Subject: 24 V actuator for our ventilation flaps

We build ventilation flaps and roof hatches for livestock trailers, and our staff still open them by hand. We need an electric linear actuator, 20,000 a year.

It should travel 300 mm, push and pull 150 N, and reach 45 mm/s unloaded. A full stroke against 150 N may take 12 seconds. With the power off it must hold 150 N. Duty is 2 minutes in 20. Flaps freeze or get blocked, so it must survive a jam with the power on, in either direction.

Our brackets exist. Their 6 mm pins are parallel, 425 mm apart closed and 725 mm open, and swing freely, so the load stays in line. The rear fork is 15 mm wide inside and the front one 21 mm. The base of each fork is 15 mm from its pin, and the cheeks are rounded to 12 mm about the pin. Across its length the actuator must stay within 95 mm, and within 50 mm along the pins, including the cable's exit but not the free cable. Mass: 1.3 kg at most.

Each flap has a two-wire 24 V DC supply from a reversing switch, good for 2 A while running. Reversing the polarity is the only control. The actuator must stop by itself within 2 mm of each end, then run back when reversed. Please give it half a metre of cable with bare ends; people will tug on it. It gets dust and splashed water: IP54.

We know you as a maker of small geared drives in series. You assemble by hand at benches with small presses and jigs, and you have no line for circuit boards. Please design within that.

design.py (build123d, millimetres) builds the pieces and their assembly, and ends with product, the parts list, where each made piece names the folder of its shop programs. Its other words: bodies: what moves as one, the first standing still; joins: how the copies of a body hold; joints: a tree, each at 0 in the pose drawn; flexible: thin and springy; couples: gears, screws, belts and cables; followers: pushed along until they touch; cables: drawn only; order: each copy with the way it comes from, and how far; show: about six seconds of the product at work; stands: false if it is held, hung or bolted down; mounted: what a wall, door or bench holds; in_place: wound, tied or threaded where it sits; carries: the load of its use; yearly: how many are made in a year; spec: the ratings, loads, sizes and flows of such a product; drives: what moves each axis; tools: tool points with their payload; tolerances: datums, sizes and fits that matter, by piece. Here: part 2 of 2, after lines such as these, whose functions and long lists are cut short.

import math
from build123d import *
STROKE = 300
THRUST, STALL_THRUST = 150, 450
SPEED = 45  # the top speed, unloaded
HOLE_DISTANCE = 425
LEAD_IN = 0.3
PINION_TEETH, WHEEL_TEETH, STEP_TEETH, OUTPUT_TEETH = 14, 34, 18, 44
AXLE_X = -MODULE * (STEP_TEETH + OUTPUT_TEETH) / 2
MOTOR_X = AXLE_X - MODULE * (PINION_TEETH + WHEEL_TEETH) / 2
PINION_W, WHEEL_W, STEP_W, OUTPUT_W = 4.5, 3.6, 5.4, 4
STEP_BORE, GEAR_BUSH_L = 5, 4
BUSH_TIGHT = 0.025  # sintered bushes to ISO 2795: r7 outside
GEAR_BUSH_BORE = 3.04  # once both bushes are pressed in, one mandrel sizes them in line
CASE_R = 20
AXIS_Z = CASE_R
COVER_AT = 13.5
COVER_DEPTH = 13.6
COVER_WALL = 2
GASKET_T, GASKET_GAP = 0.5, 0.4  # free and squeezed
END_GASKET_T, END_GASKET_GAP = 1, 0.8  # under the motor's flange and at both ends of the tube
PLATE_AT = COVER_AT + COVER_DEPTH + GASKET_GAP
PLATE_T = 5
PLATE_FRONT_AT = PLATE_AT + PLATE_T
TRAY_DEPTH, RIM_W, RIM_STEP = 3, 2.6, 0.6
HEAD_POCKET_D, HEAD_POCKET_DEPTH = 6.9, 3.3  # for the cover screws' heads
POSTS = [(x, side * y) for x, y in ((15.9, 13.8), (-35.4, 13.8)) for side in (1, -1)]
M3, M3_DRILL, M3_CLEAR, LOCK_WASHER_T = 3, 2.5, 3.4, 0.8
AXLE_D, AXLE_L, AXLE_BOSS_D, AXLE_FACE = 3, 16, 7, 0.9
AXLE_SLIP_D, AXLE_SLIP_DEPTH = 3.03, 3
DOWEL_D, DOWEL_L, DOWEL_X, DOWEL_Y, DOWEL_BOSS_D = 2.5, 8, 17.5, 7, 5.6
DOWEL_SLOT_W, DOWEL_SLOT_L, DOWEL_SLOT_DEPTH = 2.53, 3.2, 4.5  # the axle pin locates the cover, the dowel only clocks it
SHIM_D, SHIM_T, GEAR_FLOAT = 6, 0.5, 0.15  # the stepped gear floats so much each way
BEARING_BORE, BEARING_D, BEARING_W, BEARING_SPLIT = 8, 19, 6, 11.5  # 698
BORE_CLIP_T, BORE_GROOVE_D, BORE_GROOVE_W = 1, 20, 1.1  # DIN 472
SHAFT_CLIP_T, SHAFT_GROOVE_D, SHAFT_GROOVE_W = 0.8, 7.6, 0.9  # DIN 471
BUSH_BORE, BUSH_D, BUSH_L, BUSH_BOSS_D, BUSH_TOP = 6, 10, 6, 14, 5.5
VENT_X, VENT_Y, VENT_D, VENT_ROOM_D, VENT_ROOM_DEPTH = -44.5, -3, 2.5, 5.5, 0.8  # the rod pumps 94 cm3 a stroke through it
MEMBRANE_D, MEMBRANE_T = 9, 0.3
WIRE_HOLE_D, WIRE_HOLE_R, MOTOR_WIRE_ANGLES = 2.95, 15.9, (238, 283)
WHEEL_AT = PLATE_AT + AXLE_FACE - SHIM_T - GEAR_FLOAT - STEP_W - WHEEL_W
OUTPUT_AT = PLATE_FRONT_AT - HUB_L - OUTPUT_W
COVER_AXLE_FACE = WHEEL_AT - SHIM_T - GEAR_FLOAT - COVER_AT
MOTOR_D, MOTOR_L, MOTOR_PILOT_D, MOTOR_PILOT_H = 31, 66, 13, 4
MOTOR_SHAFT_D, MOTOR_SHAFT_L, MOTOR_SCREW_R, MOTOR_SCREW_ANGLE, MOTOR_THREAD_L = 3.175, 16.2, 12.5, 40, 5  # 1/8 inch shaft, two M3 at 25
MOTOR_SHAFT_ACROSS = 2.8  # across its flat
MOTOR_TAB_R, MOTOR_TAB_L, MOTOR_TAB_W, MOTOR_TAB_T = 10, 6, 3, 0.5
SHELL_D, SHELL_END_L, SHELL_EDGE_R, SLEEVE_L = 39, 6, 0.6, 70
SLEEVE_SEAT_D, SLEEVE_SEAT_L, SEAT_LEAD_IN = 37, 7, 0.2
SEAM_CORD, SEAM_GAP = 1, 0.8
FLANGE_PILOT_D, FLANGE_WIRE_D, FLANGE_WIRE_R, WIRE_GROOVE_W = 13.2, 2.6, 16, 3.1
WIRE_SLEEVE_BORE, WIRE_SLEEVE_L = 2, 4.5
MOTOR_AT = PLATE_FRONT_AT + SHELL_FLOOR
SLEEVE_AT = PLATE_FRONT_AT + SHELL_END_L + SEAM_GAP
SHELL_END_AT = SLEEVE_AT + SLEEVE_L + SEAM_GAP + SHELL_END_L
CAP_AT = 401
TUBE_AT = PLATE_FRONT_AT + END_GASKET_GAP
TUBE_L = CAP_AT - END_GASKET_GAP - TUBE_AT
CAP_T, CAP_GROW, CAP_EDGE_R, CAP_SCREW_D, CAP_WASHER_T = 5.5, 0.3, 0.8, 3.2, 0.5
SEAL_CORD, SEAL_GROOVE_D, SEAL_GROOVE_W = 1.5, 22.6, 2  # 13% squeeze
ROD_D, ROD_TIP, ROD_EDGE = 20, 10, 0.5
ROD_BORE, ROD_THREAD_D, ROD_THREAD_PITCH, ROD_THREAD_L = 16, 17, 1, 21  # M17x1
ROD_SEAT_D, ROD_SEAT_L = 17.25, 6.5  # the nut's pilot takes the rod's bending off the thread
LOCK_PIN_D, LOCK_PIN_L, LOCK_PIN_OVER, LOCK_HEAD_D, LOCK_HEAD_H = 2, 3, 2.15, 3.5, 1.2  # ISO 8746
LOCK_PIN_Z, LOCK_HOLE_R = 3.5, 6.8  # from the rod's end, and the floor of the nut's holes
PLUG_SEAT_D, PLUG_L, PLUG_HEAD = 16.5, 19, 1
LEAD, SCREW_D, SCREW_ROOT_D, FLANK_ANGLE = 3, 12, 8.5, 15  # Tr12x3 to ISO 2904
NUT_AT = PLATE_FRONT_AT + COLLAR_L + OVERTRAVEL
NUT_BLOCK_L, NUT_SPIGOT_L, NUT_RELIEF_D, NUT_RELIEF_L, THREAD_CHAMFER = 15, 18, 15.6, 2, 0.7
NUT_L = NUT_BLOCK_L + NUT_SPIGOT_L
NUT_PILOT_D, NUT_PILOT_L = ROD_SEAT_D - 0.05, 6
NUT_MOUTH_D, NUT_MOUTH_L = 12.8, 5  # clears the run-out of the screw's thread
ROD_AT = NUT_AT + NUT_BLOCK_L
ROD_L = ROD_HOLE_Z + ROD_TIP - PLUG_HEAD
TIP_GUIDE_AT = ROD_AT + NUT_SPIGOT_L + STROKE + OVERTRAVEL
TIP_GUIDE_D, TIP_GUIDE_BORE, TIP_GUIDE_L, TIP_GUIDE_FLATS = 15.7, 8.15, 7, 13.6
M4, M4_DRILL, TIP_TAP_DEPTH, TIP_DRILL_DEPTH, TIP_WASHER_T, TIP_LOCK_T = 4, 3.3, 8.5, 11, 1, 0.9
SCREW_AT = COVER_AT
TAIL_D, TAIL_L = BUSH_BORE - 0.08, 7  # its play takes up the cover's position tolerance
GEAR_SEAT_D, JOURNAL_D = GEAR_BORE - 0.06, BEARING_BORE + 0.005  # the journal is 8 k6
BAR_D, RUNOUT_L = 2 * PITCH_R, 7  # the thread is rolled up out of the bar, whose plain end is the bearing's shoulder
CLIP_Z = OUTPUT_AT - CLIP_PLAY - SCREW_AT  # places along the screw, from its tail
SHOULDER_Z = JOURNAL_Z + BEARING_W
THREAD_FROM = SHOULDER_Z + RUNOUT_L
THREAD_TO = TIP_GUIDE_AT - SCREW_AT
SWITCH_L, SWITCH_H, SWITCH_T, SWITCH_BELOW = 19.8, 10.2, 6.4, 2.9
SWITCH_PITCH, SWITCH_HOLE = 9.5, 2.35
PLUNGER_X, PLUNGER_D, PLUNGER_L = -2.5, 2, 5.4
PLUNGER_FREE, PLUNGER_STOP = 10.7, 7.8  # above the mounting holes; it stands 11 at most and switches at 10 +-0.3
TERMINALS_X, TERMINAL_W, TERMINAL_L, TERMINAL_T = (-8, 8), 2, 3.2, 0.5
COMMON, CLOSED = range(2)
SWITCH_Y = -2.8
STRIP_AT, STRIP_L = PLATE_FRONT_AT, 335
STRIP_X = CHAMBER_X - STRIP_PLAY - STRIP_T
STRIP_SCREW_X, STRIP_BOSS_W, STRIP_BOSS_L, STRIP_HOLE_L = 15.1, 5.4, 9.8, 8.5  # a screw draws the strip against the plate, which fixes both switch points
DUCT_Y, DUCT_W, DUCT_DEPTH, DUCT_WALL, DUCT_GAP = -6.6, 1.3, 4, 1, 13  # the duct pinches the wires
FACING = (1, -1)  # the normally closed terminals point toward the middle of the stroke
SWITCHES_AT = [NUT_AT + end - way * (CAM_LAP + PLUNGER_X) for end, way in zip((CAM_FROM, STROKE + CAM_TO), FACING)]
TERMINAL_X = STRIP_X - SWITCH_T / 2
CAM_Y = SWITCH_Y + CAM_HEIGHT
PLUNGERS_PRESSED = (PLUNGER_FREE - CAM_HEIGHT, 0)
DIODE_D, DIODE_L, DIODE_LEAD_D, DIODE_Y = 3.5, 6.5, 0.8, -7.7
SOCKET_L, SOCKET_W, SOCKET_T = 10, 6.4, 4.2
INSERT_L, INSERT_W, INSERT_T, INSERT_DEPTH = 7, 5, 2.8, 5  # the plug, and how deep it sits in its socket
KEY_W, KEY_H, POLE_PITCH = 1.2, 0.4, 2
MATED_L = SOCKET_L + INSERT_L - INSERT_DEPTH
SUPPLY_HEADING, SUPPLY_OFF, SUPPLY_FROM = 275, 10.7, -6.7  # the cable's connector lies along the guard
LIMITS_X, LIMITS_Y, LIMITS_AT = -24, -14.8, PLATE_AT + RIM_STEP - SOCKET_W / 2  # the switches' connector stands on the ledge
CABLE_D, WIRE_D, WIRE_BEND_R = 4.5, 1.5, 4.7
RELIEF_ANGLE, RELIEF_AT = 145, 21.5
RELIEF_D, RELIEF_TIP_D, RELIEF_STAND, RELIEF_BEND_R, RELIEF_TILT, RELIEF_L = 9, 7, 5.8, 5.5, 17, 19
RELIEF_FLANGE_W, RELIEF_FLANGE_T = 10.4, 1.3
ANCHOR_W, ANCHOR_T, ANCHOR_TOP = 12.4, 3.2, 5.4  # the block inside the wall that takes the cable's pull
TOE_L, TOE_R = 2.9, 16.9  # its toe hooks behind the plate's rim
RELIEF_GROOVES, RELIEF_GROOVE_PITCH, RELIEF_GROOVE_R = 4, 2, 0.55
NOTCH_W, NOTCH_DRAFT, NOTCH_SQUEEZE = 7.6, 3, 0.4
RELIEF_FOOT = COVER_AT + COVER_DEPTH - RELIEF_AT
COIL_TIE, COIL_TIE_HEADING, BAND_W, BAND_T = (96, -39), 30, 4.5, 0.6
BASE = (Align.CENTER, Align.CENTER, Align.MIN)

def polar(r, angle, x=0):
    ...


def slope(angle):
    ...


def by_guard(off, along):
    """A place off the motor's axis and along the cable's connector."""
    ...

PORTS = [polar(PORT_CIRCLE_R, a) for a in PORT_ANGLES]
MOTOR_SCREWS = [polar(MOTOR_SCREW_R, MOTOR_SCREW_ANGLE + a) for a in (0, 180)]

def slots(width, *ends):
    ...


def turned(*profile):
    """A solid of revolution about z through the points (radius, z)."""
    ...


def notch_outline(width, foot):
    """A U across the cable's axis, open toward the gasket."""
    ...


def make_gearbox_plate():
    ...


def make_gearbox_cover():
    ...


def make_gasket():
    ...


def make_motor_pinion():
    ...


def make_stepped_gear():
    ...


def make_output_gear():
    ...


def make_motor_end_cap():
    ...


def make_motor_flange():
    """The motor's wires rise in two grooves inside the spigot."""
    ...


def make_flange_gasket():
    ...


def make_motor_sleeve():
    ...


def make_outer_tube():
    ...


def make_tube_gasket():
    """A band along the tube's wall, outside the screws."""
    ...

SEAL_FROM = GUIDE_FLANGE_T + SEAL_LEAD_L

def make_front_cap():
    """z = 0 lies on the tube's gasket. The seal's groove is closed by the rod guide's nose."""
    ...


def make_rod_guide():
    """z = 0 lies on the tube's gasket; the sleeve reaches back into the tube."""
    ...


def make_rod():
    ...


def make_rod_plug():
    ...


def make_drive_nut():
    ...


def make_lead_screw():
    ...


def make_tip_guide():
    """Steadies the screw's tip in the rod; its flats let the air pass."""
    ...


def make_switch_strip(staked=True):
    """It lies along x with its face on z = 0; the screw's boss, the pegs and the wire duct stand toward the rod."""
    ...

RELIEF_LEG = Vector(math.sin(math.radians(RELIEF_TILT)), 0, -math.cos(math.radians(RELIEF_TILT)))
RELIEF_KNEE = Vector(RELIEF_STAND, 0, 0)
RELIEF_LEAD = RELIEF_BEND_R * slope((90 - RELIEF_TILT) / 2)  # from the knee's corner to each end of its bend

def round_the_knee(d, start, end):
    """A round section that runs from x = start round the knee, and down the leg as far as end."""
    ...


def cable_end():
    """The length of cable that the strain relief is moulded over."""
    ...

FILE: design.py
def make_strain_relief():
    """The cable leaves along x from the cover's outer skin. Flange and anchor grip the wall, the flat foot lies on the gasket, and the toe reaches into the plate."""
    wall_inside = CASE_R - COVER_WALL - 0.3
    with BuildPart() as relief:
        with BuildSketch(Plane.YZ):
            add(notch_outline(ANCHOR_W, RELIEF_FOOT + TOE_L))
        extrude(amount=wall_inside - ANCHOR_T - CASE_R)
        with Locations((-CASE_R, 0)):
            add(turned((0, -ANCHOR_TOP), (wall_inside, -ANCHOR_TOP), (wall_inside, RELIEF_FOOT), (TOE_R, RELIEF_FOOT), (TOE_R, RELIEF_FOOT + TOE_L), (0, RELIEF_FOOT + TOE_L)), mode=Mode.INTERSECT)
        for width, inner, outer in ((NOTCH_W + NOTCH_SQUEEZE, wall_inside, CASE_R), (RELIEF_FLANGE_W, CASE_R, CASE_R + RELIEF_FLANGE_T)):
            with BuildPart():
                with BuildSketch(Plane.YZ):
                    add(notch_outline(width, RELIEF_FOOT))
                extrude(amount=RELIEF_D, both=True)
                with Locations((-CASE_R, 0, 0)):
                    Cylinder(outer, CASE_R, mode=Mode.INTERSECT)
                    Cylinder(inner, CASE_R, mode=Mode.SUBTRACT)
        add(round_the_knee(RELIEF_D, 0.1, RELIEF_LEAD))
        with Locations(Plane(RELIEF_KNEE, x_dir=(0, 1, 0), z_dir=RELIEF_LEG)):
            add(turned((0, RELIEF_LEAD), (RELIEF_D / 2, RELIEF_LEAD), (RELIEF_TIP_D / 2, RELIEF_L - 0.4), (RELIEF_TIP_D / 2 - 0.4, RELIEF_L), (0, RELIEF_L)))
            for back in (RELIEF_GROOVE_PITCH * (k + 1) for k in range(RELIEF_GROOVES)):
                with Locations((0, 0, RELIEF_L - back)):
                    Torus((RELIEF_TIP_D + (RELIEF_D - RELIEF_TIP_D) * back / (RELIEF_L - RELIEF_LEAD)) / 2 + 0.1, RELIEF_GROOVE_R, mode=Mode.SUBTRACT)
        add(cable_end(), mode=Mode.SUBTRACT)
    return relief.part


# ---- Bought parts
def make_motor():
    """The front face lies on z = 0 and the can on +z; the shaft points to -z."""
    with BuildPart() as motor:
        Cylinder(MOTOR_D / 2, MOTOR_L, align=BASE)
        fillet(motor.edges().filter_by(GeomType.CIRCLE), 0.9)
        with Locations((0, 0, -MOTOR_PILOT_H)):
            Cylinder(MOTOR_PILOT_D / 2 - 0.02, MOTOR_PILOT_H, align=BASE)
        chamfer(motor.edges().group_by(Axis.Z)[0], LEAD_IN)
        with Locations((0, 0, MOTOR_L)):
            Cylinder(5, 3, align=BASE)  # rear bearing
            with PolarLocations(MOTOR_TAB_R, 2, MOTOR_SCREW_ANGLE):
                Box(MOTOR_TAB_W, MOTOR_TAB_T, MOTOR_TAB_L, align=BASE)
        with Locations((0, 0, -MOTOR_PILOT_H)):
            Cylinder(MOTOR_SHAFT_D / 2 + 0.02, MOTOR_L, align=BASE, mode=Mode.SUBTRACT)
        with Locations(*MOTOR_SCREWS):
            Cylinder(M3 / 2, MOTOR_THREAD_L + 1, align=BASE, mode=Mode.SUBTRACT)
    return motor.part


def make_motor_shaft():
    with BuildPart() as shaft:
        with Locations((0, 0, -MOTOR_SHAFT_L)):
            Cylinder(MOTOR_SHAFT_D / 2, MOTOR_SHAFT_L + MOTOR_L - MOTOR_PILOT_H - 0.1, align=BASE)
        chamfer(shaft.edges().group_by(Axis.Z)[0], LEAD_IN)
        with Locations((0, MOTOR_SHAFT_ACROSS - MOTOR_SHAFT_D / 2, -MOTOR_SHAFT_L)):
            Box(MOTOR_SHAFT_D, MOTOR_SHAFT_D, PINION_W, align=(Align.CENTER, Align.MIN, Align.MIN), mode=Mode.SUBTRACT)
    return shaft.part


def make_ring(inside, outside, height, edge=0):
    with BuildPart() as ring:
        Cylinder(outside / 2, height, align=BASE)
        Cylinder(inside / 2, height, align=BASE, mode=Mode.SUBTRACT)
        if edge:
            chamfer(ring.edges().filter_by(GeomType.CIRCLE), edge)
    return ring.part


def make_bearing_outer_ring():
    with BuildPart() as ring:
        add(make_ring(BEARING_SPLIT + 0.2, BEARING_D, BEARING_W))
        chamfer(ring.edges().filter_by(GeomType.CIRCLE).group_by(SortBy.RADIUS)[-1], LEAD_IN)
    return ring.part


def make_o_ring(inside, cord):
    with BuildPart() as ring:
        Torus((inside + cord) / 2, cord / 2)
    return ring.part


def make_dowel_pin(d, length):
    with BuildPart() as pin:
        Cylinder(d / 2, length, align=BASE)
        chamfer(pin.edges().filter_by(GeomType.CIRCLE), d / 10)
    return pin.part


def make_lock_pin():
    """The head bears on z = 0. A ridge stands up on both sides of each of its three grooves."""
    ridge, tip = 0.07 * LOCK_PIN_D, 0.3 * LOCK_PIN_D
    with BuildPart() as pin:
        with BuildSketch():
            Circle(LOCK_PIN_D / 2)
            for side in (-17, 17):
                with PolarLocations(LOCK_PIN_OVER / 2 - ridge, 3, start_angle=side - 90):
                    Circle(ridge)
            with PolarLocations(LOCK_PIN_D / 2, 3, start_angle=-90):
                Rectangle(0.2 * LOCK_PIN_D, 0.2 * LOCK_PIN_D, rotation=45, mode=Mode.SUBTRACT)
        extrude(amount=tip - LOCK_PIN_L)
        with Locations((0, 0, -LOCK_PIN_L)):
            Cone(0.38 * LOCK_PIN_D, 0.49 * LOCK_PIN_D, tip, align=BASE)
        with BuildSketch(Plane.XZ):
            with BuildLine():
                TangentArc((0, LOCK_HEAD_H), (LOCK_HEAD_D / 2, 0), tangent=(1, 0))
                Polyline((LOCK_HEAD_D / 2, 0), (0, 0), (0, LOCK_HEAD_H))
            make_face()
        revolve(axis=Axis.Z)
    return pin.part


def make_membrane():
    with BuildPart() as membrane:
        Cylinder(MEMBRANE_D / 2, MEMBRANE_T, align=BASE)
    return membrane.part


def make_pan_screw(d, length, head_d, head_h, point=0):
    """The head bears on z = 0; a tapping screw has a point."""
    tip = [(0.1 * d, -length), (d / 2, point - length)] if point else [(0.38 * d, -length), (d / 2, 0.12 * d - length)]
    with BuildPart() as screw:
        add(turned((0, -length), *tip, (d / 2, 0), (head_d / 2, 0), (head_d / 2, head_h), (0, head_h)))
        fillet(screw.edges().group_by(Axis.Z)[-1], 0.55 * head_h)
        for plane in (Plane.XZ, Plane.YZ):  # cross recess
            with BuildSketch(plane):
                Polygon((-0.55 * d, head_h), (-0.15 * d, 0.25 * head_h), (0.15 * d, 0.25 * head_h), (0.55 * d, head_h), align=None)
            extrude(amount=0.12 * d, both=True, mode=Mode.SUBTRACT)
    return screw.part


def make_lock_washer(inside, outside, height):
    with BuildPart() as washer:
        add(make_ring(inside, outside, height))
        with Locations(Location((outside / 2, 0, height / 2), (30, 0, 0))):
            Box(outside / 2, 0.25, 4 * height, mode=Mode.SUBTRACT)
    return washer.part


def make_shaft_circlip():
    inner, lug, back, gap = SHAFT_GROOVE_D / 2, 3.2, 1.5, 1.8
    with BuildPart() as ring:
        with BuildSketch():
            with Locations((0, 0.2 * back)):
                Circle(inner + 0.8 * back)
            Rectangle(gap + 4.8, inner + lug, align=(Align.CENTER, Align.MAX))
            Circle(inner + lug, mode=Mode.INTERSECT)
            Circle(inner, mode=Mode.SUBTRACT)
            Rectangle(gap, 2 * (inner + lug), align=(Align.CENTER, Align.MAX), mode=Mode.SUBTRACT)
            with Locations((-2.1, -5.4), (2.1, -5.4)):
                Circle(0.6, mode=Mode.SUBTRACT)
        extrude(amount=SHAFT_CLIP_T)
    return ring.part


def make_bore_circlip():
    outer, back, gap = BORE_GROOVE_D / 2, 2.2, 5
    with BuildPart() as ring:
        with BuildSketch():
            Circle(outer)
            with Locations((0, -0.2 * back)):
                Circle(outer - 0.8 * back, mode=Mode.SUBTRACT)
            with Locations((-4.5, -6.5), (4.5, -6.5)):
                Circle(2)
                Circle(1, mode=Mode.SUBTRACT)
            Rectangle(gap + 0.4, 2 * outer, align=(Align.CENTER, Align.MAX), mode=Mode.SUBTRACT)
        extrude(amount=BORE_CLIP_T)
    return ring.part


def make_switch_case():
    top = SWITCH_H - SWITCH_BELOW
    with BuildPart() as case:
        with Locations((0, top - SWITCH_H / 2)):
            Box(SWITCH_L, SWITCH_H, SWITCH_T, align=BASE)
        chamfer(case.edges().filter_by(Axis.Z), 0.4)
        with GridLocations(SWITCH_PITCH, 0, 2, 1):
            Cylinder(SWITCH_HOLE / 2, SWITCH_T, align=BASE, mode=Mode.SUBTRACT)
        with Locations(Location((PLUNGER_X, PLUNGER_STOP - PLUNGER_L, SWITCH_T / 2), (-90, 0, 0))):
            Cylinder(PLUNGER_D / 2 + 0.05, PLUNGER_L, align=BASE, mode=Mode.SUBTRACT)  # the plunger's guide
        with BuildSketch(Plane.XY.offset(SWITCH_T - 1.2)):
            with Locations((0, top - SWITCH_H / 2)):
                Rectangle(SWITCH_L, SWITCH_H)
                Rectangle(SWITCH_L - 0.4, SWITCH_H - 0.4, mode=Mode.SUBTRACT)
        extrude(amount=0.15, mode=Mode.SUBTRACT)  # the joint of case and lid
    return case.part


def make_switch_plunger():
    """At rest; its domed end takes a cam from either side."""
    with BuildPart() as plunger:
        with BuildSketch(Plane.XY.offset(SWITCH_T / 2)):
            with BuildLine():
                r, foot = PLUNGER_D / 2, PLUNGER_FREE - PLUNGER_L
                Polyline((PLUNGER_X, PLUNGER_FREE), (PLUNGER_X, foot), (PLUNGER_X + r, foot), (PLUNGER_X + r, PLUNGER_FREE - r))
                TangentArc((PLUNGER_X + r, PLUNGER_FREE - r), (PLUNGER_X, PLUNGER_FREE), tangent=(0, 1))
            make_face()
        revolve(axis=Axis((PLUNGER_X, 0, SWITCH_T / 2), (0, 1, 0)))
    return plunger.part


def make_switch_terminals():
    """Forked solder tags; the diode's leads lie in the forks."""
    with BuildPart() as terminals:
        with Locations(*[(x, -SWITCH_BELOW - TERMINAL_L / 2, SWITCH_T / 2) for x in TERMINALS_X]):
            Box(TERMINAL_T, TERMINAL_L, TERMINAL_W)
        with BuildSketch(Plane.YZ):
            add(slots(DIODE_LEAD_D + 0.04, ((DIODE_Y - SWITCH_Y, SWITCH_T / 2), (-SWITCH_H, SWITCH_T / 2))))
        extrude(amount=SWITCH_L, both=True, mode=Mode.SUBTRACT)
    return terminals.part


def make_diode():
    with BuildPart() as diode:
        Cylinder(DIODE_LEAD_D / 2, TERMINALS_X[CLOSED] - TERMINALS_X[COMMON] + TERMINAL_T)
        Cylinder(DIODE_D / 2, DIODE_L)
    return diode.part


def insert_outline(play=0):
    """The plug's section; its key stands off the middle, so that it enters one way only."""
    with BuildSketch() as outline:
        Rectangle(INSERT_W + play, INSERT_T + play)
        with Locations((POLE_PITCH / 2, INSERT_T / 2)):
            Rectangle(KEY_W + play, 2 * KEY_H + play)
    return outline.sketch


def make_socket():
    """Its wires enter at z = 0, and the poles lie along x."""
    with BuildPart() as socket:
        Box(SOCKET_W, SOCKET_T, SOCKET_L, align=BASE)
        chamfer(socket.edges().filter_by(Axis.Z), LEAD_IN)
        extrude(insert_outline(0.1).moved(Location((0, 0, SOCKET_L))), INSERT_DEPTH, dir=(0, 0, -1), mode=Mode.SUBTRACT)
        with GridLocations(POLE_PITCH, 0, 2, 1):
            Cylinder(WIRE_D / 2 + 0.05, 1, align=BASE, mode=Mode.SUBTRACT)
    return socket.part


def make_plug():
    """As it sits in the socket."""
    with BuildPart() as plug:
        extrude(insert_outline().moved(Location((0, 0, MATED_L))), INSERT_L, dir=(0, 0, -1))
        with Locations(*[(side * POLE_PITCH / 2, 0, MATED_L - 1) for side in (1, -1)]):
            Cylinder(WIRE_D / 2 + 0.05, 1, align=BASE, mode=Mode.SUBTRACT)
    return plug.part


STRANDS = [(-CABLE_D / 2, CABLE_D / 2 + BAND_T), (CABLE_D / 2, CABLE_D / 2 + BAND_T), (0, CABLE_D * (1 + math.sqrt(3)) / 2 + BAND_T)]  # across and up, under the band


def make_coil_band():
    with BuildPart() as band:
        with BuildSketch():
            for grow, mode in ((CABLE_D / 2 + BAND_T, Mode.ADD), (CABLE_D / 2, Mode.SUBTRACT)):
                with BuildSketch(mode=mode):
                    Polygon(*STRANDS, align=None)
                    offset(amount=grow)
        extrude(amount=BAND_W / 2, both=True)
    return band.part


# ---- Places in the product
def at(station, x=0, y=0, turn=0, back=False):
    """Places a piece on the station, with its z forward (or back) and turned about it."""
    return Location((x, -station, AXIS_Z + y), (90, 0, 0)) * Rot(0, 0, turn) * Rot(0, 180 * back, 0)


def on_switch(k, pressed=0):
    """The place of the rear (0) or front (1) switch; pressed moves the piece down."""
    return at(SWITCHES_AT[k], TERMINAL_X, SWITCH_Y - pressed) * Rot(0, -90 * FACING[k], 0) * Pos(0, 0, -SWITCH_T / 2)


def point(x, y, station):
    return Vector(x, -station, AXIS_Z + y)


def by_motor(r, angle, station):
    return point(*polar(r, angle, MOTOR_X), station)


RELIEF_PLACE = at(RELIEF_AT, *polar(CASE_R, RELIEF_ANGLE, MOTOR_X), turn=RELIEF_ANGLE)
BAND_PLACE = Location((*COIL_TIE, 0), COIL_TIE_HEADING) * Rot(90, 0, 0)


def connector_place(x, y, station, heading):
    dx, dy = polar(1, heading)
    return Plane(point(x, y, station), x_dir=(0, -1, 0), z_dir=(dx, 0, dy)).location


SUPPLY = connector_place(*by_guard(SUPPLY_OFF, SUPPLY_FROM), RELIEF_AT, SUPPLY_HEADING)
LIMITS = connector_place(LIMITS_X, LIMITS_Y, LIMITS_AT, 0)
FORE, AFT = 1, -1  # the two poles of a connector


def pole(connector, side, along):
    return (connector * Pos(side * POLE_PITCH / 2, 0, along)).position


def in_relief(along, side=0):
    """A point in the strain relief's leg; the core of the fore pole takes the outside of the knee."""
    mitre = Vector(RELIEF_LEAD / RELIEF_BEND_R, 0, 1) * side * POLE_PITCH / 2
    return (RELIEF_PLACE * Pos(RELIEF_KNEE + RELIEF_LEG * along + mitre)).position


def wire(finish, *corners):
    """A wire that runs straight between the corners and rounds each of them."""
    ways = [(b - a).normalized() for a, b in zip(corners, corners[1:])]
    through = [(corners[0], ways[0])]
    for corner, before, after in zip(corners[1:], ways, ways[1:]):
        lead = WIRE_BEND_R * slope(before.get_angle(after) / 2)
        through += [(corner - before * lead, before), (corner + after * lead, after)]
    through.append((corners[-1], ways[-1]))
    return {"d": WIRE_D, "finish": finish, "through": [["frame", list(p), list(way)] for p, way in through]}


def cord(d, finish, *points):
    """A cord that lies in a smooth curve through the points."""
    points = [Vector(p) for p in points]
    ways = [(b - a).normalized() for a, b in zip(points, points[1:])]
    headings = [ways[0], *((a + b).normalized() for a, b in zip(ways, ways[1:])), ways[-1]]
    return {"d": d, "finish": finish, "through": [["frame", list(p), list(way)] for p, way in zip(points, headings)]}


def under_band(strand):
    return [(BAND_PLACE * Pos(*STRANDS[strand], side * BAND_W / 2)).position for side in (-1, 1)]


def terminal(switch, pin, x=TERMINAL_X, off=0):
    return point(x, DUCT_Y, SWITCHES_AT[switch] + FACING[switch] * (TERMINALS_X[pin] + off))


if __name__ == "__main__":
    axle_pin, lock_washer, shim = make_dowel_pin(AXLE_D, AXLE_L), make_lock_washer(3.6, 6.2, LOCK_WASHER_T), make_ring(AXLE_D + 0.06, SHIM_D, SHIM_T)
    strip_screw, port_screw = (make_pan_screw(2.9, length, 5.5, 2.4, point=2.3) for length in (9.5, 16))
    cover_screw, motor_screw = (make_pan_screw(M3, length, 5.6, 2.4) for length in (12, 8))
    seam_ring, diode = make_o_ring(SLEEVE_SEAT_D, SEAM_CORD), make_diode()
    gear_bush, wire_sleeve = make_ring(GEAR_BUSH_BORE, STEP_BORE + BUSH_TIGHT, GEAR_BUSH_L, 0.2), make_ring(WIRE_SLEEVE_BORE, FLANGE_WIRE_D + 0.04, WIRE_SLEEVE_L)
    switch_case, switch_plunger, switch_terminals = make_switch_case(), make_switch_plunger(), make_switch_terminals()
    tube_gasket, cap_washer, lock_pin, socket, plug = make_tube_gasket(), make_ring(3.2, 6, CAP_WASHER_T), make_lock_pin(), make_socket(), make_plug()
    gasket_lap, pinion_turn = (END_GASKET_T - END_GASKET_GAP) / 2, 180 / PINION_TEETH
    cover_seats = [(COVER_AT + HEAD_POCKET_DEPTH - LOCK_WASHER_T, x, y) for x, y in POSTS]
    motor_seats = [(PLATE_AT + TRAY_DEPTH - LOCK_WASHER_T, MOTOR_X + x, y) for x, y in MOTOR_SCREWS]
    assembly = Compound(children=[
        at(PLATE_AT) * make_gearbox_plate(),  # Gearbox plate-1
        at(COVER_AT) * make_gearbox_cover(),  # Gearbox cover-1
        at(COVER_AT + COVER_WALL, VENT_X, VENT_Y) * make_membrane(),  # Vent membrane-1
        at(PLATE_AT - (GASKET_GAP + GASKET_T) / 2) * make_gasket(),  # Gasket-1
        *[at(*seat) * lock_washer for seat in cover_seats + motor_seats],  # Lock washer
        *[at(*seat, back=True) * cover_screw for seat in cover_seats],  # Cover screw
        at(PLATE_AT - DOWEL_L / 2, DOWEL_X, DOWEL_Y) * make_dowel_pin(DOWEL_D, DOWEL_L),  # Dowel pin-1
        at(COVER_AT + COVER_AXLE_FACE - AXLE_SLIP_DEPTH + 0.5, AXLE_X) * axle_pin,  # Axle pin-1
        *[at(s, AXLE_X) * shim for s in (PLATE_AT + AXLE_FACE - SHIM_T, COVER_AT + COVER_AXLE_FACE)],  # Shim
        at(WHEEL_AT, AXLE_X) * make_stepped_gear(),  # Stepped gear-1
        *[at(s, AXLE_X) * gear_bush for s in (WHEEL_AT, WHEEL_AT + WHEEL_W + STEP_W - GEAR_BUSH_L)],  # Gear bush
        at(OUTPUT_AT) * make_output_gear(),  # Output gear-1
        at(SCREW_AT + CLIP_Z - SHAFT_CLIP_T, turn=180) * make_shaft_circlip(),  # Shaft circlip-1
        at(PLATE_FRONT_AT - BORE_CLIP_T) * make_bore_circlip(),  # Bore circlip-1
        at(PLATE_FRONT_AT) * make_bearing_outer_ring(),  # Bearing outer ring-1
        at(PLATE_FRONT_AT) * make_ring(BEARING_BORE, BEARING_SPLIT, BEARING_W),  # Bearing inner ring-1
        at(COVER_AT + BUSH_TOP - BUSH_L) * make_ring(BUSH_BORE, BUSH_D + BUSH_TIGHT, BUSH_L, LEAD_IN),  # Tail bush-1
        at(MOTOR_AT, MOTOR_X) * make_motor(),  # Motor-1
        at(MOTOR_AT, MOTOR_X, turn=pinion_turn) * make_motor_shaft(),  # Motor shaft-1
        at(MOTOR_AT - MOTOR_SHAFT_L, MOTOR_X, turn=pinion_turn) * make_motor_pinion(),  # Motor pinion-1
        *[at(*seat, back=True) * motor_screw for seat in motor_seats],  # Motor screw
        at(PLATE_FRONT_AT - gasket_lap, MOTOR_X) * make_flange_gasket(),  # Flange gasket-1
        at(PLATE_FRONT_AT, MOTOR_X) * make_motor_flange(),  # Motor flange-1
        *[at(MOTOR_AT - WIRE_SLEEVE_L, *polar(FLANGE_WIRE_R, a, MOTOR_X)) * wire_sleeve for a in MOTOR_WIRE_ANGLES],  # Wire sleeve
        at(SLEEVE_AT, MOTOR_X) * make_motor_sleeve(),  # Motor sleeve-1
        at(SHELL_END_AT, MOTOR_X, back=True) * make_motor_end_cap(),  # Motor end cap-1
        *[at(s, MOTOR_X) * seam_ring for s in (SLEEVE_AT - SEAM_GAP / 2, SLEEVE_AT + SLEEVE_L + SEAM_GAP / 2)],  # Shell O-ring
        at(TUBE_AT) * make_outer_tube(),  # Outer tube-1
        *[at(s - gasket_lap) * tube_gasket for s in (PLATE_FRONT_AT, TUBE_AT + TUBE_L)],  # Tube gasket
        *[at(PLATE_AT + TRAY_DEPTH, x, y, back=True) * port_screw for x, y in PORTS],  # Tube screw
        at(CAP_AT) * make_rod_guide(),  # Rod guide-1
        at(CAP_AT + SEAL_FROM + SEAL_GROOVE_W / 2) * make_o_ring(ROD_D, SEAL_CORD),  # Rod seal-1
        at(CAP_AT) * make_front_cap(),  # Front cap-1
        *[at(CAP_AT + CAP_T, x, y) * cap_washer for x, y in PORTS],  # Cap washer
        *[at(CAP_AT + CAP_T + CAP_WASHER_T, x, y) * port_screw for x, y in PORTS],  # Cap screw
        at(SCREW_AT) * make_lead_screw(),  # Lead screw-1
        at(TIP_GUIDE_AT) * make_tip_guide(),  # Tip guide-1
        at(TIP_GUIDE_AT + TIP_GUIDE_L) * make_ring(4.3, 12, TIP_WASHER_T),  # Tip washer-1

        at(TIP_GUIDE_AT + TIP_GUIDE_L + TIP_WASHER_T) * make_lock_washer(4.6, 7.6, TIP_LOCK_T),  # Tip lock washer-1
        at(TIP_GUIDE_AT + TIP_GUIDE_L + TIP_WASHER_T + TIP_LOCK_T) * make_pan_screw(M4, 8, 8, 3.1),  # Tip screw-1
        at(NUT_AT) * make_drive_nut(),  # Drive nut-1
        at(ROD_AT) * make_rod(),  # Rod-1
        *[at(ROD_AT + LOCK_PIN_Z, 0, side * ROD_D / 2) * Rot(-90 * side, 0, 0) * lock_pin for side in (1, -1)],  # Lock pin
        at(ROD_AT + ROD_L - PLUG_L) * make_rod_plug(),  # Rod plug-1
        at(STRIP_AT, STRIP_X) * Rot(0, -90, 0) * make_switch_strip(),  # Switch strip-1
        at(PLATE_AT + TRAY_DEPTH, STRIP_SCREW_X, back=True) * strip_screw,  # Strip screw-1
        *[on_switch(k) * switch_case for k in range(2)],  # Limit switch
        *[on_switch(k) * switch_terminals for k in range(2)],  # Limit switch terminals
        *[on_switch(k, pressed) * switch_plunger for k, pressed in enumerate(PLUNGERS_PRESSED)],  # Limit switch plunger
        *[at(s, TERMINAL_X, DIODE_Y, back=way < 0) * diode for s, way in zip(SWITCHES_AT, FACING)],  # Diode
        *[place * socket for place in (SUPPLY, LIMITS)],  # Connector socket
        *[place * plug for place in (SUPPLY, LIMITS)],  # Connector plug
        RELIEF_PLACE * make_strain_relief(),  # Strain relief-1
        BAND_PLACE * make_coil_band(),  # Coil band-1
    ])

# ---- Product
FORWARD, BACK, UP, DOWN = [0, -1, 0], [0, 1, 0], [0, 0, 1], [0, 0, -1]
MOTOR = "brushed DC motor 31 x 66, 24 V, 5700 rpm unloaded, 0.045 N m at 1.4 A, stall 3 A, flatted shaft, with suppression capacitors and a thermal protector 105 C"
SWITCH = "subminiature microswitch 20 x 10, normally closed, 5 A, domed plunger with 2.2 of overtravel, solder tags"
CONNECTOR = "wire-to-wire connector, 2 poles at 2 mm, 3 A, keyed and latched, crimp contacts"
SILVER, ANODISED = "#bfc0be paint", "anodised aluminium"
JACKET_END = Vector(113.3, -74.6, CABLE_D / 2)
WALL_Y, WALL_FROM, WALL_TO, LANE_X = -16.6, -7, 8.6, 16.75  # the wires' run behind the fence, and the return's lane along the strip
RED_AT, YELLOW_AT = (LIMITS_AT + side * POLE_PITCH / 2 for side in (FORE, AFT))
SUPPLY_BEND = SUPPLY_OFF / slope(SUPPLY_HEADING - RELIEF_ANGLE) - SUPPLY_FROM  # where the cable's axis meets the connector's
TABS_AT, MOTOR_GAP_R = MOTOR_AT + MOTOR_L + 4.9, MOTOR_D / 2 + 0.85


def made(folder, material, finish, **more):
    return {"folder": folder, "material": material, "finish": finish, **more}


def thread(male, d, pitch, start, end):
    return {"male": male, "d": d, "pitch": pitch, "from": start, "to": end}


def copies(name, count):
    return [f"{name}-{k + 1}" for k in range(count)]


def put(names, way, travel, **more):
    return {"put": [names] if isinstance(names, str) else names, "from": way, "travel": travel, **more}


def motor_lead(angle, station, tab):
    """From the gearbox through the plate and along the can to a tab."""
    return by_motor(FLANGE_WIRE_R, angle, station), by_motor(MOTOR_GAP_R, angle, 40), by_motor(MOTOR_GAP_R, angle, TABS_AT), by_motor(MOTOR_TAB_R, MOTOR_SCREW_ANGLE - 2 + 180 * tab, TABS_AT)


product = {
    "name": "Electric linear actuator 24 V, 300 mm, 150 N",
    "yearly": 20000,
    "pieces": {
        "Gearbox plate": made("gearbox_plate", "zinc", SILVER),
        "Gearbox cover": made("gearbox_cover", "zinc", SILVER),
        "Gasket": made("gasket", "rubber NBR", "#6b2420 rubber"),
        "Motor pinion": made("motor_pinion", "sintered steel", "steel"),
        "Stepped gear": made("stepped_gear", "sintered steel", "steel"),
        "Output gear": made("output_gear", "sintered steel", "steel"),
        "Motor flange": made("motor_flange", "zinc", SILVER),
        "Flange gasket": made("flange_gasket", "rubber NBR", "grey rubber"),
        "Motor sleeve": made("motor_sleeve", "aluminium 6063-T6", ANODISED),
        "Motor end cap": made("motor_end_cap", "zinc", SILVER),
        "Outer tube": made("outer_tube", "aluminium 6063-T6", ANODISED),
        "Tube gasket": made("tube_gasket", "rubber NBR", "black rubber"),
        "Front cap": made("front_cap", "PA6-GF30", "black plastic"),
        "Rod guide": made("rod_guide", "acetal (POM)", "white plastic"),
        "Rod": made("rod", "aluminium 6061-T6", ANODISED, threads=[thread(False, ROD_THREAD_D, ROD_THREAD_PITCH, [0, 0, ROD_SEAT_L], [0, 0, ROD_THREAD_L])]),
        "Rod plug": made("rod_plug", "aluminium 6061-T6", ANODISED),
        "Drive nut": made("drive_nut", "acetal (POM)", "white plastic", threads=[
            thread(True, ROD_THREAD_D, ROD_THREAD_PITCH, [0, 0, NUT_L], [0, 0, NUT_BLOCK_L + NUT_PILOT_L + NUT_RELIEF_L]), thread(False, SCREW_D, LEAD, [0, 0, NUT_L], [0, 0, NUT_MOUTH_L]),
        ]),
        "Lead screw": made("lead_screw", "steel C45", "steel", threads=[thread(True, SCREW_D, LEAD, [0, 0, THREAD_TO], [0, 0, THREAD_FROM])]),
        "Tip guide": made("tip_guide", "acetal (POM)", "white plastic"),
        "Switch strip": made("switch_strip", "ABS", "black plastic", set=True),
        "Strain relief": made("strain_relief", "TPE", "black rubber"),  # 90 Shore A
        "Motor": {"bought": MOTOR, "material": "steel", "finish": "zinc steel", "grams": 205, "threads": [thread(False, M3, 0.5, [x, y, 0], [x, y, MOTOR_THREAD_L]) for x, y in MOTOR_SCREWS]},
        "Motor shaft": {"bought": MOTOR, "material": "steel", "finish": "steel", "grams": 5},
        "Bearing outer ring": {"bought": "BEARING 698"},
        "Bearing inner ring": {"bought": "BEARING 698"},
        "Tail bush": {"bought": "sintered bronze bush 6 x 10 x 6", "material": "sintered bronze SINT-A50, oil-soaked", "finish": "bronze, brass-coloured", "grams": 2},
        "Gear bush": {"bought": "sintered bronze bush 3 x 5 x 4", "material": "sintered bronze SINT-A50, oil-soaked", "finish": "bronze, brass-coloured", "grams": 0.35},
        "Axle pin": {"bought": "hardened dowel pin 3 m6 x 16, steel, ISO 8734", "material": "hardened steel, 60 HRC", "finish": "ground steel", "grams": 0.9},
        "Dowel pin": {"bought": "hardened dowel pin 2.5 m6 x 8, steel, ISO 8734", "material": "hardened steel, 60 HRC", "finish": "ground steel", "grams": 0.3},
        "Shim": {"bought": "shim ring 3 x 6 x 0.5, steel, DIN 988", "material": "steel strip, cold rolled", "finish": "steel", "grams": 0.08},
        "Shaft circlip": {"bought": "shaft circlip DIN 471 8 x 0.8, groove 7.6 x 0.9", "material": "spring steel", "finish": "blackened spring steel", "grams": 0.24, "flexible": True},
        "Bore circlip": {"bought": "bore circlip DIN 472 19 x 1, groove 20 x 1.1", "material": "spring steel", "finish": "blackened spring steel", "grams": 0.8, "flexible": True},
        "Cover screw": {"bought": "ISO7045 M3x12"},
        "Lock washer": {"bought": "spring lock washer M3, DIN 127 B, 3.1 x 6.2 x 0.8", "material": "zinc steel", "finish": "zinc steel", "grams": 0.11},
        "Motor screw": {"bought": "ISO7045 M3x8"},
        "Tube screw": {"bought": "TAPPING 2.9x16"},
        "Cap screw": {"bought": "TAPPING 2.9x16"},
        "Cap washer": {"bought": "small plain washer M3, ISO 7092, 3.2 x 6 x 0.5", "material": "zinc steel", "finish": "zinc steel", "grams": 0.08},
        "Strip screw": {"bought": "TAPPING 2.9x9.5"},
        "Lock pin": {"bought": "grooved pin 2 x 3, round head, steel, ISO 8746", "material": "mild steel", "finish": "zinc steel", "grams": 0.13},
        "Tip screw": {"bought": "ISO7045 M4x8"},
        "Tip washer": {"bought": "large or penny washer ISO7093 M4, 12 x 1, zinc steel", "material": "zinc steel", "finish": "zinc steel", "grams": 0.8},
        "Tip lock washer": {"bought": "spring lock washer M4, DIN 127 B, 4.1 x 7.6 x 0.9", "material": "zinc steel", "finish": "zinc steel", "grams": 0.19},
        "Shell O-ring": {"bought": "ORING 37x1", "material": "silicone", "finish": "#7a2a24 rubber"},
        "Rod seal": {"bought": "ORING 20x1.5", "material": "rubber NBR"},
        "Vent membrane": {"bought": "self-adhesive vent, microporous membrane on polyester fleece, 9 across, 5.5 open", "material": "PET", "finish": "white plastic", "grams": 0.02},
        "Limit switch": {"bought": SWITCH, "material": "pbt", "finish": "black plastic", "grams": 1.3},
        "Limit switch plunger": {"bought": SWITCH, "material": "acetal (POM)", "finish": "red plastic", "grams": 0.02},
        "Limit switch terminals": {"bought": SWITCH, "material": "brass", "finish": "silver-plated", "grams": 0.04},
        "Diode": {"bought": "rectifier diode 3 A 100 V, DO-15, tinned copper leads", "material": "copper", "finish": "black plastic", "grams": 0.4},
        "Connector socket": {"bought": CONNECTOR, "material": "PA6", "finish": "white plastic", "grams": 0.25},
        "Connector plug": {"bought": CONNECTOR, "material": "PA6", "finish": "white plastic", "grams": 0.15},
        "Wire sleeve": {"bought": "silicone grommet sleeve 2 x 0.3, 4.5 long", "material": "silicone", "finish": "white rubber", "grams": 0.01},
        "Coil band": {"bought": "rubber band 4.5 x 0.6", "material": "rubber NR", "finish": "#e3d6b4 rubber", "grams": 0.1},
    },
    # The two shims float on their pin, and turn or stand as friction takes them
    "bodies": {
        "frame": ["Gearbox plate-1"],
        "rod": ["Drive nut-1", "Rod-1", "Rod plug-1", *copies("Lock pin", 2)],
        "screw": ["Lead screw-1", "Output gear-1", "Shaft circlip-1", "Bearing inner ring-1", "Tip guide-1", "Tip washer-1", "Tip lock washer-1", "Tip screw-1"],
        "stepped gear": ["Stepped gear-1", *copies("Gear bush", 2)],
        "rotor": ["Motor shaft-1", "Motor pinion-1"],
        "rear plunger": ["Limit switch plunger-1"],
        "front plunger": ["Limit switch plunger-2"],
    },
    # The threads of rod and nut are timed to their pin holes. The rod is screwed tight on its shoulder until the holes meet, which sets its eye parallel to the lug's, and is pinned there.
    # The plug is bonded with a 6.2 gauge pin through the eye; in use the clevis pin passes through both. The motor's shell is bonded with epoxy, the connectors with a dab of silicone.
    # The bearing goes onto the bare screw by its inner ring, and into the plate by its outer ring; retaining compound keeps both from creeping.
    "joins": [
        ["Bearing outer ring-1", "Gearbox plate-1", "press"],
        ["Bearing inner ring-1", "Lead screw-1", "press"],
        ["Axle pin-1", "Gearbox plate-1", "press"],
        ["Dowel pin-1", "Gearbox plate-1", "press"],
        ["Tail bush-1", "Gearbox cover-1", "press"],
        *[[name, "Stepped gear-1", "press"] for name in copies("Gear bush", 2)],
        *[[name, "Motor flange-1", "press"] for name in copies("Wire sleeve", 2)],
        *[[name, "Rod-1", "press"] for name in copies("Lock pin", 2)],
        ["Motor pinion-1", "Motor shaft-1", "glue"],
        ["Rod plug-1", "Rod-1", "glue"],
        *[[name, "Motor sleeve-1", "glue"] for name in ("Motor flange-1", "Motor end cap-1")],
        ["Vent membrane-1", "Gearbox cover-1", "glue"],
        *[[name, "Gearbox plate-1", "glue"] for name in copies("Connector socket", 2)],
        *[[name, "Switch strip-1", "stake"] for name in copies("Limit switch", 2)],
        *[[*pair, "solder"] for pair in zip(copies("Diode", 2), copies("Limit switch terminals", 2))],
    ],
    # The switches open 1.7 inside each end of the stroke, and the rod coasts on by 0.4 against full load and 3 unloaded, so each end lies within 1.3; the range is the nominal one
    "joints": [
        {"name": "stroke", "type": "slide", "on": "frame", "moves": "rod", "at": point(0, 0, CAP_AT), "axis": FORWARD, "range": [0, STROKE]},
        {"name": "screw", "type": "hinge", "on": "frame", "moves": "screw", "at": point(0, 0, PLATE_FRONT_AT + BEARING_W / 2), "axis": FORWARD},
        {"name": "stepped gear", "type": "hinge", "on": "frame", "moves": "stepped gear", "at": point(AXLE_X, 0, WHEEL_AT + WHEEL_W), "axis": FORWARD},
        {"name": "rotor", "type": "hinge", "on": "frame", "moves": "rotor", "at": point(MOTOR_X, 0, MOTOR_AT), "axis": FORWARD},
        *[
            {"name": name, "type": "slide", "on": "frame", "moves": name, "at": point(TERMINAL_X, CAM_Y, s + way * PLUNGER_X), "axis": UP, "range": [pressed + PLUNGER_STOP - PLUNGER_FREE, pressed]}
            for name, s, way, pressed in zip(("rear plunger", "front plunger"), SWITCHES_AT, FACING, PLUNGERS_PRESSED)
        ],
    ],
    "couples": [
        {"follows": "screw", "drive": "stroke", "ratio": -360 / LEAD, "between": ["Lead screw-1", "Drive nut-1"]},
        {"follows": "stepped gear", "drive": "screw", "ratio": -OUTPUT_TEETH / STEP_TEETH, "between": ["Stepped gear-1", "Output gear-1"]},
        {"follows": "rotor", "drive": "stepped gear", "ratio": -WHEEL_TEETH / PINION_TEETH, "between": ["Motor pinion-1", "Stepped gear-1"]},
    ],
    "followers": [
        {"joint": "rear plunger", "between": ["Limit switch plunger-1", "Drive nut-1"], "toward": 1},
        {"joint": "front plunger", "between": ["Limit switch plunger-2", "Drive nut-1"], "toward": 1},
    ],
    # 0.045 N m x 5.94 through two meshes (0.9) and the greased screw (0.42) gives 212 N; seal and key take 13, which leaves a third in reserve.
    # The screw's 5.2 degree lead locks down to a friction of 0.09. At 0.05, 150 N puts 4.7 N mm on the rotor, and the motor's drag of 7 holds it.
    "drives": [{"joint": "stroke", "by": ["Motor-1", "Motor shaft-1"], "rated": THRUST, "peak": STALL_THRUST, "speed": SPEED}],
    "tools": [{"on": "Rod-1", "at": point(0, 0, HOLE_DISTANCE), "payload_kg": 15}],
    # One rail: 24 V DC from the user's reversing switch, 1.1 A at rated thrust and 2.8 A stalled, on cores of 0.5 mm2. Red on plus extends.
    # The user's 2 A slow fuse guards the cable; the thermal protector on the motor's brush plate cuts a stall.
    # Red core - connector 1 - red link - connector 2 - rear switch (common to closed) - blue link - front switch (closed to common) - yellow return - connector 2 - motor - connector 1 - black core.
    # Cable, motor and switch strip are each wired on the bench, and plugged together in the open gearbox.
    # Each switch is bridged by a 3 A diode with its anode on the common terminal, so that the rod can back away from an open switch.
    # The motor's wires are taped to its can. The jacket runs on through the strain relief's knee, where only its cores are drawn
    "cables": [
        cord(CABLE_D, "black rubber", in_relief(6), in_relief(RELIEF_L - 2), in_relief(RELIEF_L), (-57.5, 6.5, 35.5), (-52.5, 18.5, 30.5), (-42.5, 29.5, 24.5), (-26.5, 35, 18), (-4.5, 33, 12), (22.5, 23, 7), (48.5, 6, 4), (71, -14, 3), *under_band(0),
             (97, -52, 2.5), (93.5, -64.5, 2.5), (84, -74, 2.5), (67, -78, 2.5), (49, -70, 2.5), (41, -51, 2.5), (50, -32, 2.5), (66, -23, 4), (82, -25, 7), *under_band(1),
             (102.5, -53, 4.5), (99.5, -66, 7), (88.5, -79, 7), (68, -83, 7), (47, -72.5, 7), (38, -50.5, 7), (47.5, -29, 7), (66, -23, 9), (83, -29, 11.5), *under_band(2),
             (104, -51.5, 9), (109.5, -63, 6), JACKET_END),
        cord(WIRE_D, "black rubber", JACKET_END + Vector(-0.8, 0, 0), (112.5, -82, 1.5), (111, -94, 1), (108.5, -106, 1), (107.3, -116, 1)),
        cord(WIRE_D, "red rubber", JACKET_END + Vector(0.8, 0, 0), (116, -82, 1.5), (116.3, -94, 1), (115, -106, 1), (114, -118, 1)),
        cord(0.8, "tin", (107.3, -116, 1), (106.7, -121, 1)),
        cord(0.8, "tin", (114, -118, 1), (114.2, -124, 1)),
        *[wire(finish, in_relief(6, side), in_relief(0, side), pole(SUPPLY, side, SUPPLY_BEND), pole(SUPPLY, side, 1)) for finish, side in (("red rubber", FORE), ("black rubber", AFT))],
        wire("black rubber", pole(SUPPLY, AFT, MATED_L - 1), *motor_lead(MOTOR_WIRE_ANGLES[0], RELIEF_AT - POLE_PITCH / 2, 1)),
        wire("red rubber", pole(SUPPLY, FORE, MATED_L - 1), point(-42.7, -11.7, 23), point(-34.5, -9.4, 24.8), pole(LIMITS, FORE, -1.6), pole(LIMITS, FORE, 1)),
        wire("yellow rubber", pole(LIMITS, AFT, 1), *motor_lead(MOTOR_WIRE_ANGLES[1], YELLOW_AT, 0)),
        wire("red rubber", pole(LIMITS, FORE, MATED_L - 1), pole(LIMITS, FORE, MATED_L + 1), point(WALL_FROM, WALL_Y, RED_AT), point(WALL_TO, WALL_Y, RED_AT), point(TERMINAL_X, -7.4, RED_AT),
             terminal(0, COMMON, off=-TERMINAL_T / 2)),
        wire("blue rubber", terminal(0, CLOSED, off=TERMINAL_T / 2), terminal(1, CLOSED, off=TERMINAL_T / 2)),
        wire("yellow rubber", pole(LIMITS, AFT, MATED_L - 1), pole(LIMITS, AFT, MATED_L + 1), point(WALL_FROM, WALL_Y, YELLOW_AT), point(WALL_TO, WALL_Y, YELLOW_AT), point(LANE_X, DUCT_Y, YELLOW_AT),
             terminal(1, COMMON, LANE_X, off=4), terminal(1, COMMON, TERMINAL_X + (TERMINAL_W + WIRE_D) / 2)),
    ],
    # The motor's leads are fed through the plate before their contacts are pushed into the connectors; the strip's plug passes through the slot. Screw, nut, gears and rod seal are greased as they go in.
    "order": [
        {"put": ["Gearbox plate-1"]},
        put(["Axle pin-1", "Dowel pin-1"], BACK, 20),
        {"group": "spindle", "steps": [{"put": ["Lead screw-1"]}, put(["Bearing outer ring-1", "Bearing inner ring-1"], BACK, 30)]},
        put("@spindle", BACK, 385),
        put("Bore circlip-1", BACK, 25),
        put("Tube gasket-1", FORWARD, 365),
        put("Drive nut-1", FORWARD, 348, lead=LEAD, at=point(0, 0, NUT_AT)),
        put("Tip guide-1", FORWARD, 12),
        put("Tip washer-1", FORWARD, 5),
        put("Tip lock washer-1", FORWARD, 5),
        put("Tip screw-1", FORWARD, 12),
        {"group": "rod", "steps": [{"put": ["Rod-1"]}, put("Rod plug-1", FORWARD, 25)]},
        put("@rod", FORWARD, 340),
        put("Lock pin-1", UP, 15),
        put("Lock pin-2", DOWN, 15),
        put("Flange gasket-1", FORWARD, 20),
        put("Motor flange-1", FORWARD, 20),
        put(copies("Wire sleeve", 2), FORWARD, 20),
        {"group": "motor", "steps": [{"put": ["Motor-1", "Motor shaft-1"]}, put("Motor pinion-1", BACK, 10)]},
        put("@motor", FORWARD, 35),
        put(copies("Lock washer", 6)[4:], BACK, 20),
        put(copies("Motor screw", 2), BACK, 25),
        put("Shell O-ring-1", FORWARD, 80),
        put("Motor sleeve-1", FORWARD, 80),
        {"group": "end cap", "steps": [{"put": ["Motor end cap-1"]}, put("Shell O-ring-2", BACK, 10)]},
        put("@end cap", FORWARD, 15),
        {"group": "switches", "steps": [
            {"put": ["Switch strip-1"]},
            *[put(list(unit), [-1, 0, 0], 10) for unit in zip(*(copies(name, 2) for name in ("Limit switch", "Limit switch terminals", "Limit switch plunger")))],
            put(copies("Diode", 2), DOWN, 10),
        ]},
        put("@switches", FORWARD, 405),
        put("Strip screw-1", BACK, 30),
        put("Outer tube-1", FORWARD, 410),
        put(copies("Tube screw", 4), BACK, 35),
        put("Tube gasket-2", FORWARD, 40),
        put("Rod guide-1", FORWARD, 50),
        put("Rod seal-1", FORWARD, 40),
        put("Front cap-1", FORWARD, 40),
        put(copies("Cap washer", 4), FORWARD, 35),
        put(copies("Cap screw", 4), FORWARD, 45),
        put("Output gear-1", BACK, 25),
        put("Shaft circlip-1", BACK, 15),
        put("Shim-1", BACK, 20),
        {"group": "stepped gear", "steps": [{"put": ["Stepped gear-1"]}, put("Gear bush-1", BACK, 6), put("Gear bush-2", FORWARD, 6)]},
        put("@stepped gear", BACK, 20),
        put("Shim-2", BACK, 10),
        put("Gasket-1", BACK, 20),
        put("Strain relief-1", BACK, 20),
        *[put(list(pair), BACK, 20) for pair in zip(copies("Connector socket", 2), copies("Connector plug", 2))],
        {"group": "cover", "steps": [{"put": ["Gearbox cover-1"]}, put("Tail bush-1", FORWARD, 20), put("Vent membrane-1", FORWARD, 15)]},
        put("@cover", BACK, 35),
        put(copies("Lock washer", 4), BACK, 25),
        put(copies("Cover screw", 4), BACK, 40),
        {"put": ["Coil band-1"], "in_place": "wound"},
    ],
    "show": [{"move": {"stroke": STROKE}, "seconds": STROKE / SPEED, "steady": True}, {"move": {"stroke": 0}, "seconds": STROKE / SPEED, "steady": True}],
    "carries": [{"on": ["Rod-1"], "newtons": THRUST, "way": BACK}],
    # The bearing's seat and the screw's journals are drawn in the middle of their bands (K7, k6, 0.08 under the bush), so they stand here as JS and js
    "tolerances": {
        "Gearbox plate": {"general": "ISO 2768-mK", "datums": [[0, CASE_R - RIM_W / 2, 0], [0, 0, PLATE_T + BEARING_W / 2], [DOWEL_X, DOWEL_Y, TRAY_DEPTH]],
                          "features": [{"at": [0, 0, PLATE_T + BEARING_W / 2], "size": "JS7", "ra": 0.8}, {"at": [AXLE_X, 0, TRAY_DEPTH], "size": "H7", "position": 0.04},
                                       {"at": [MOTOR_X, 0, PLATE_T - 1], "size": "H7", "position": 0.04}]},
        "Gearbox cover": {"general": "ISO 2768-mK", "datums": [[0, CASE_R - COVER_WALL / 2, COVER_DEPTH], [0, 0, BUSH_TOP / 2], [DOWEL_X, DOWEL_Y + DOWEL_SLOT_W / 2, COVER_DEPTH - 2]],
                          "features": [{"at": [0, 0, BUSH_TOP / 2], "size": "H7"}, {"at": [AXLE_X, 0, COVER_AXLE_FACE - 1], "size": "H7", "position": 0.04}]},
        "Lead screw": {"general": "ISO 2768-mK", "datums": [[BAR_D / 2 - 0.5, 0, SHOULDER_Z], [JOURNAL_D / 2, 0, SHOULDER_Z - BEARING_W / 2]],
                       "features": [{"at": [JOURNAL_D / 2, 0, SHOULDER_Z - BEARING_W / 2], "size": "js6", "ra": 0.8}, {"at": [TAIL_D / 2, 0, TAIL_L / 2], "size": "js7", "position": 0.02, "ra": 0.8}]},
    },
    "stands": False,
    "mounted": ["Gearbox cover-1"],
    "spec": {
        "volts": 24,
        "watts": 36,  # the most it draws while running, with cold grease; 27 at rated thrust when warm, 67 stalled
        "ip": 54,
        "grams": 1100,
        "loads": [{"on": "Rod-1", "newtons": STALL_THRUST, "way": way, "at": point(0, 0, HOLE_DISTANCE)} for way in (FORWARD, BACK)],
        "work": [{"drive": "stroke", "by": "motor", "out": "stroke", "travel": STROKE, "newtons": THRUST, "rated": THRUST}],
    },
}
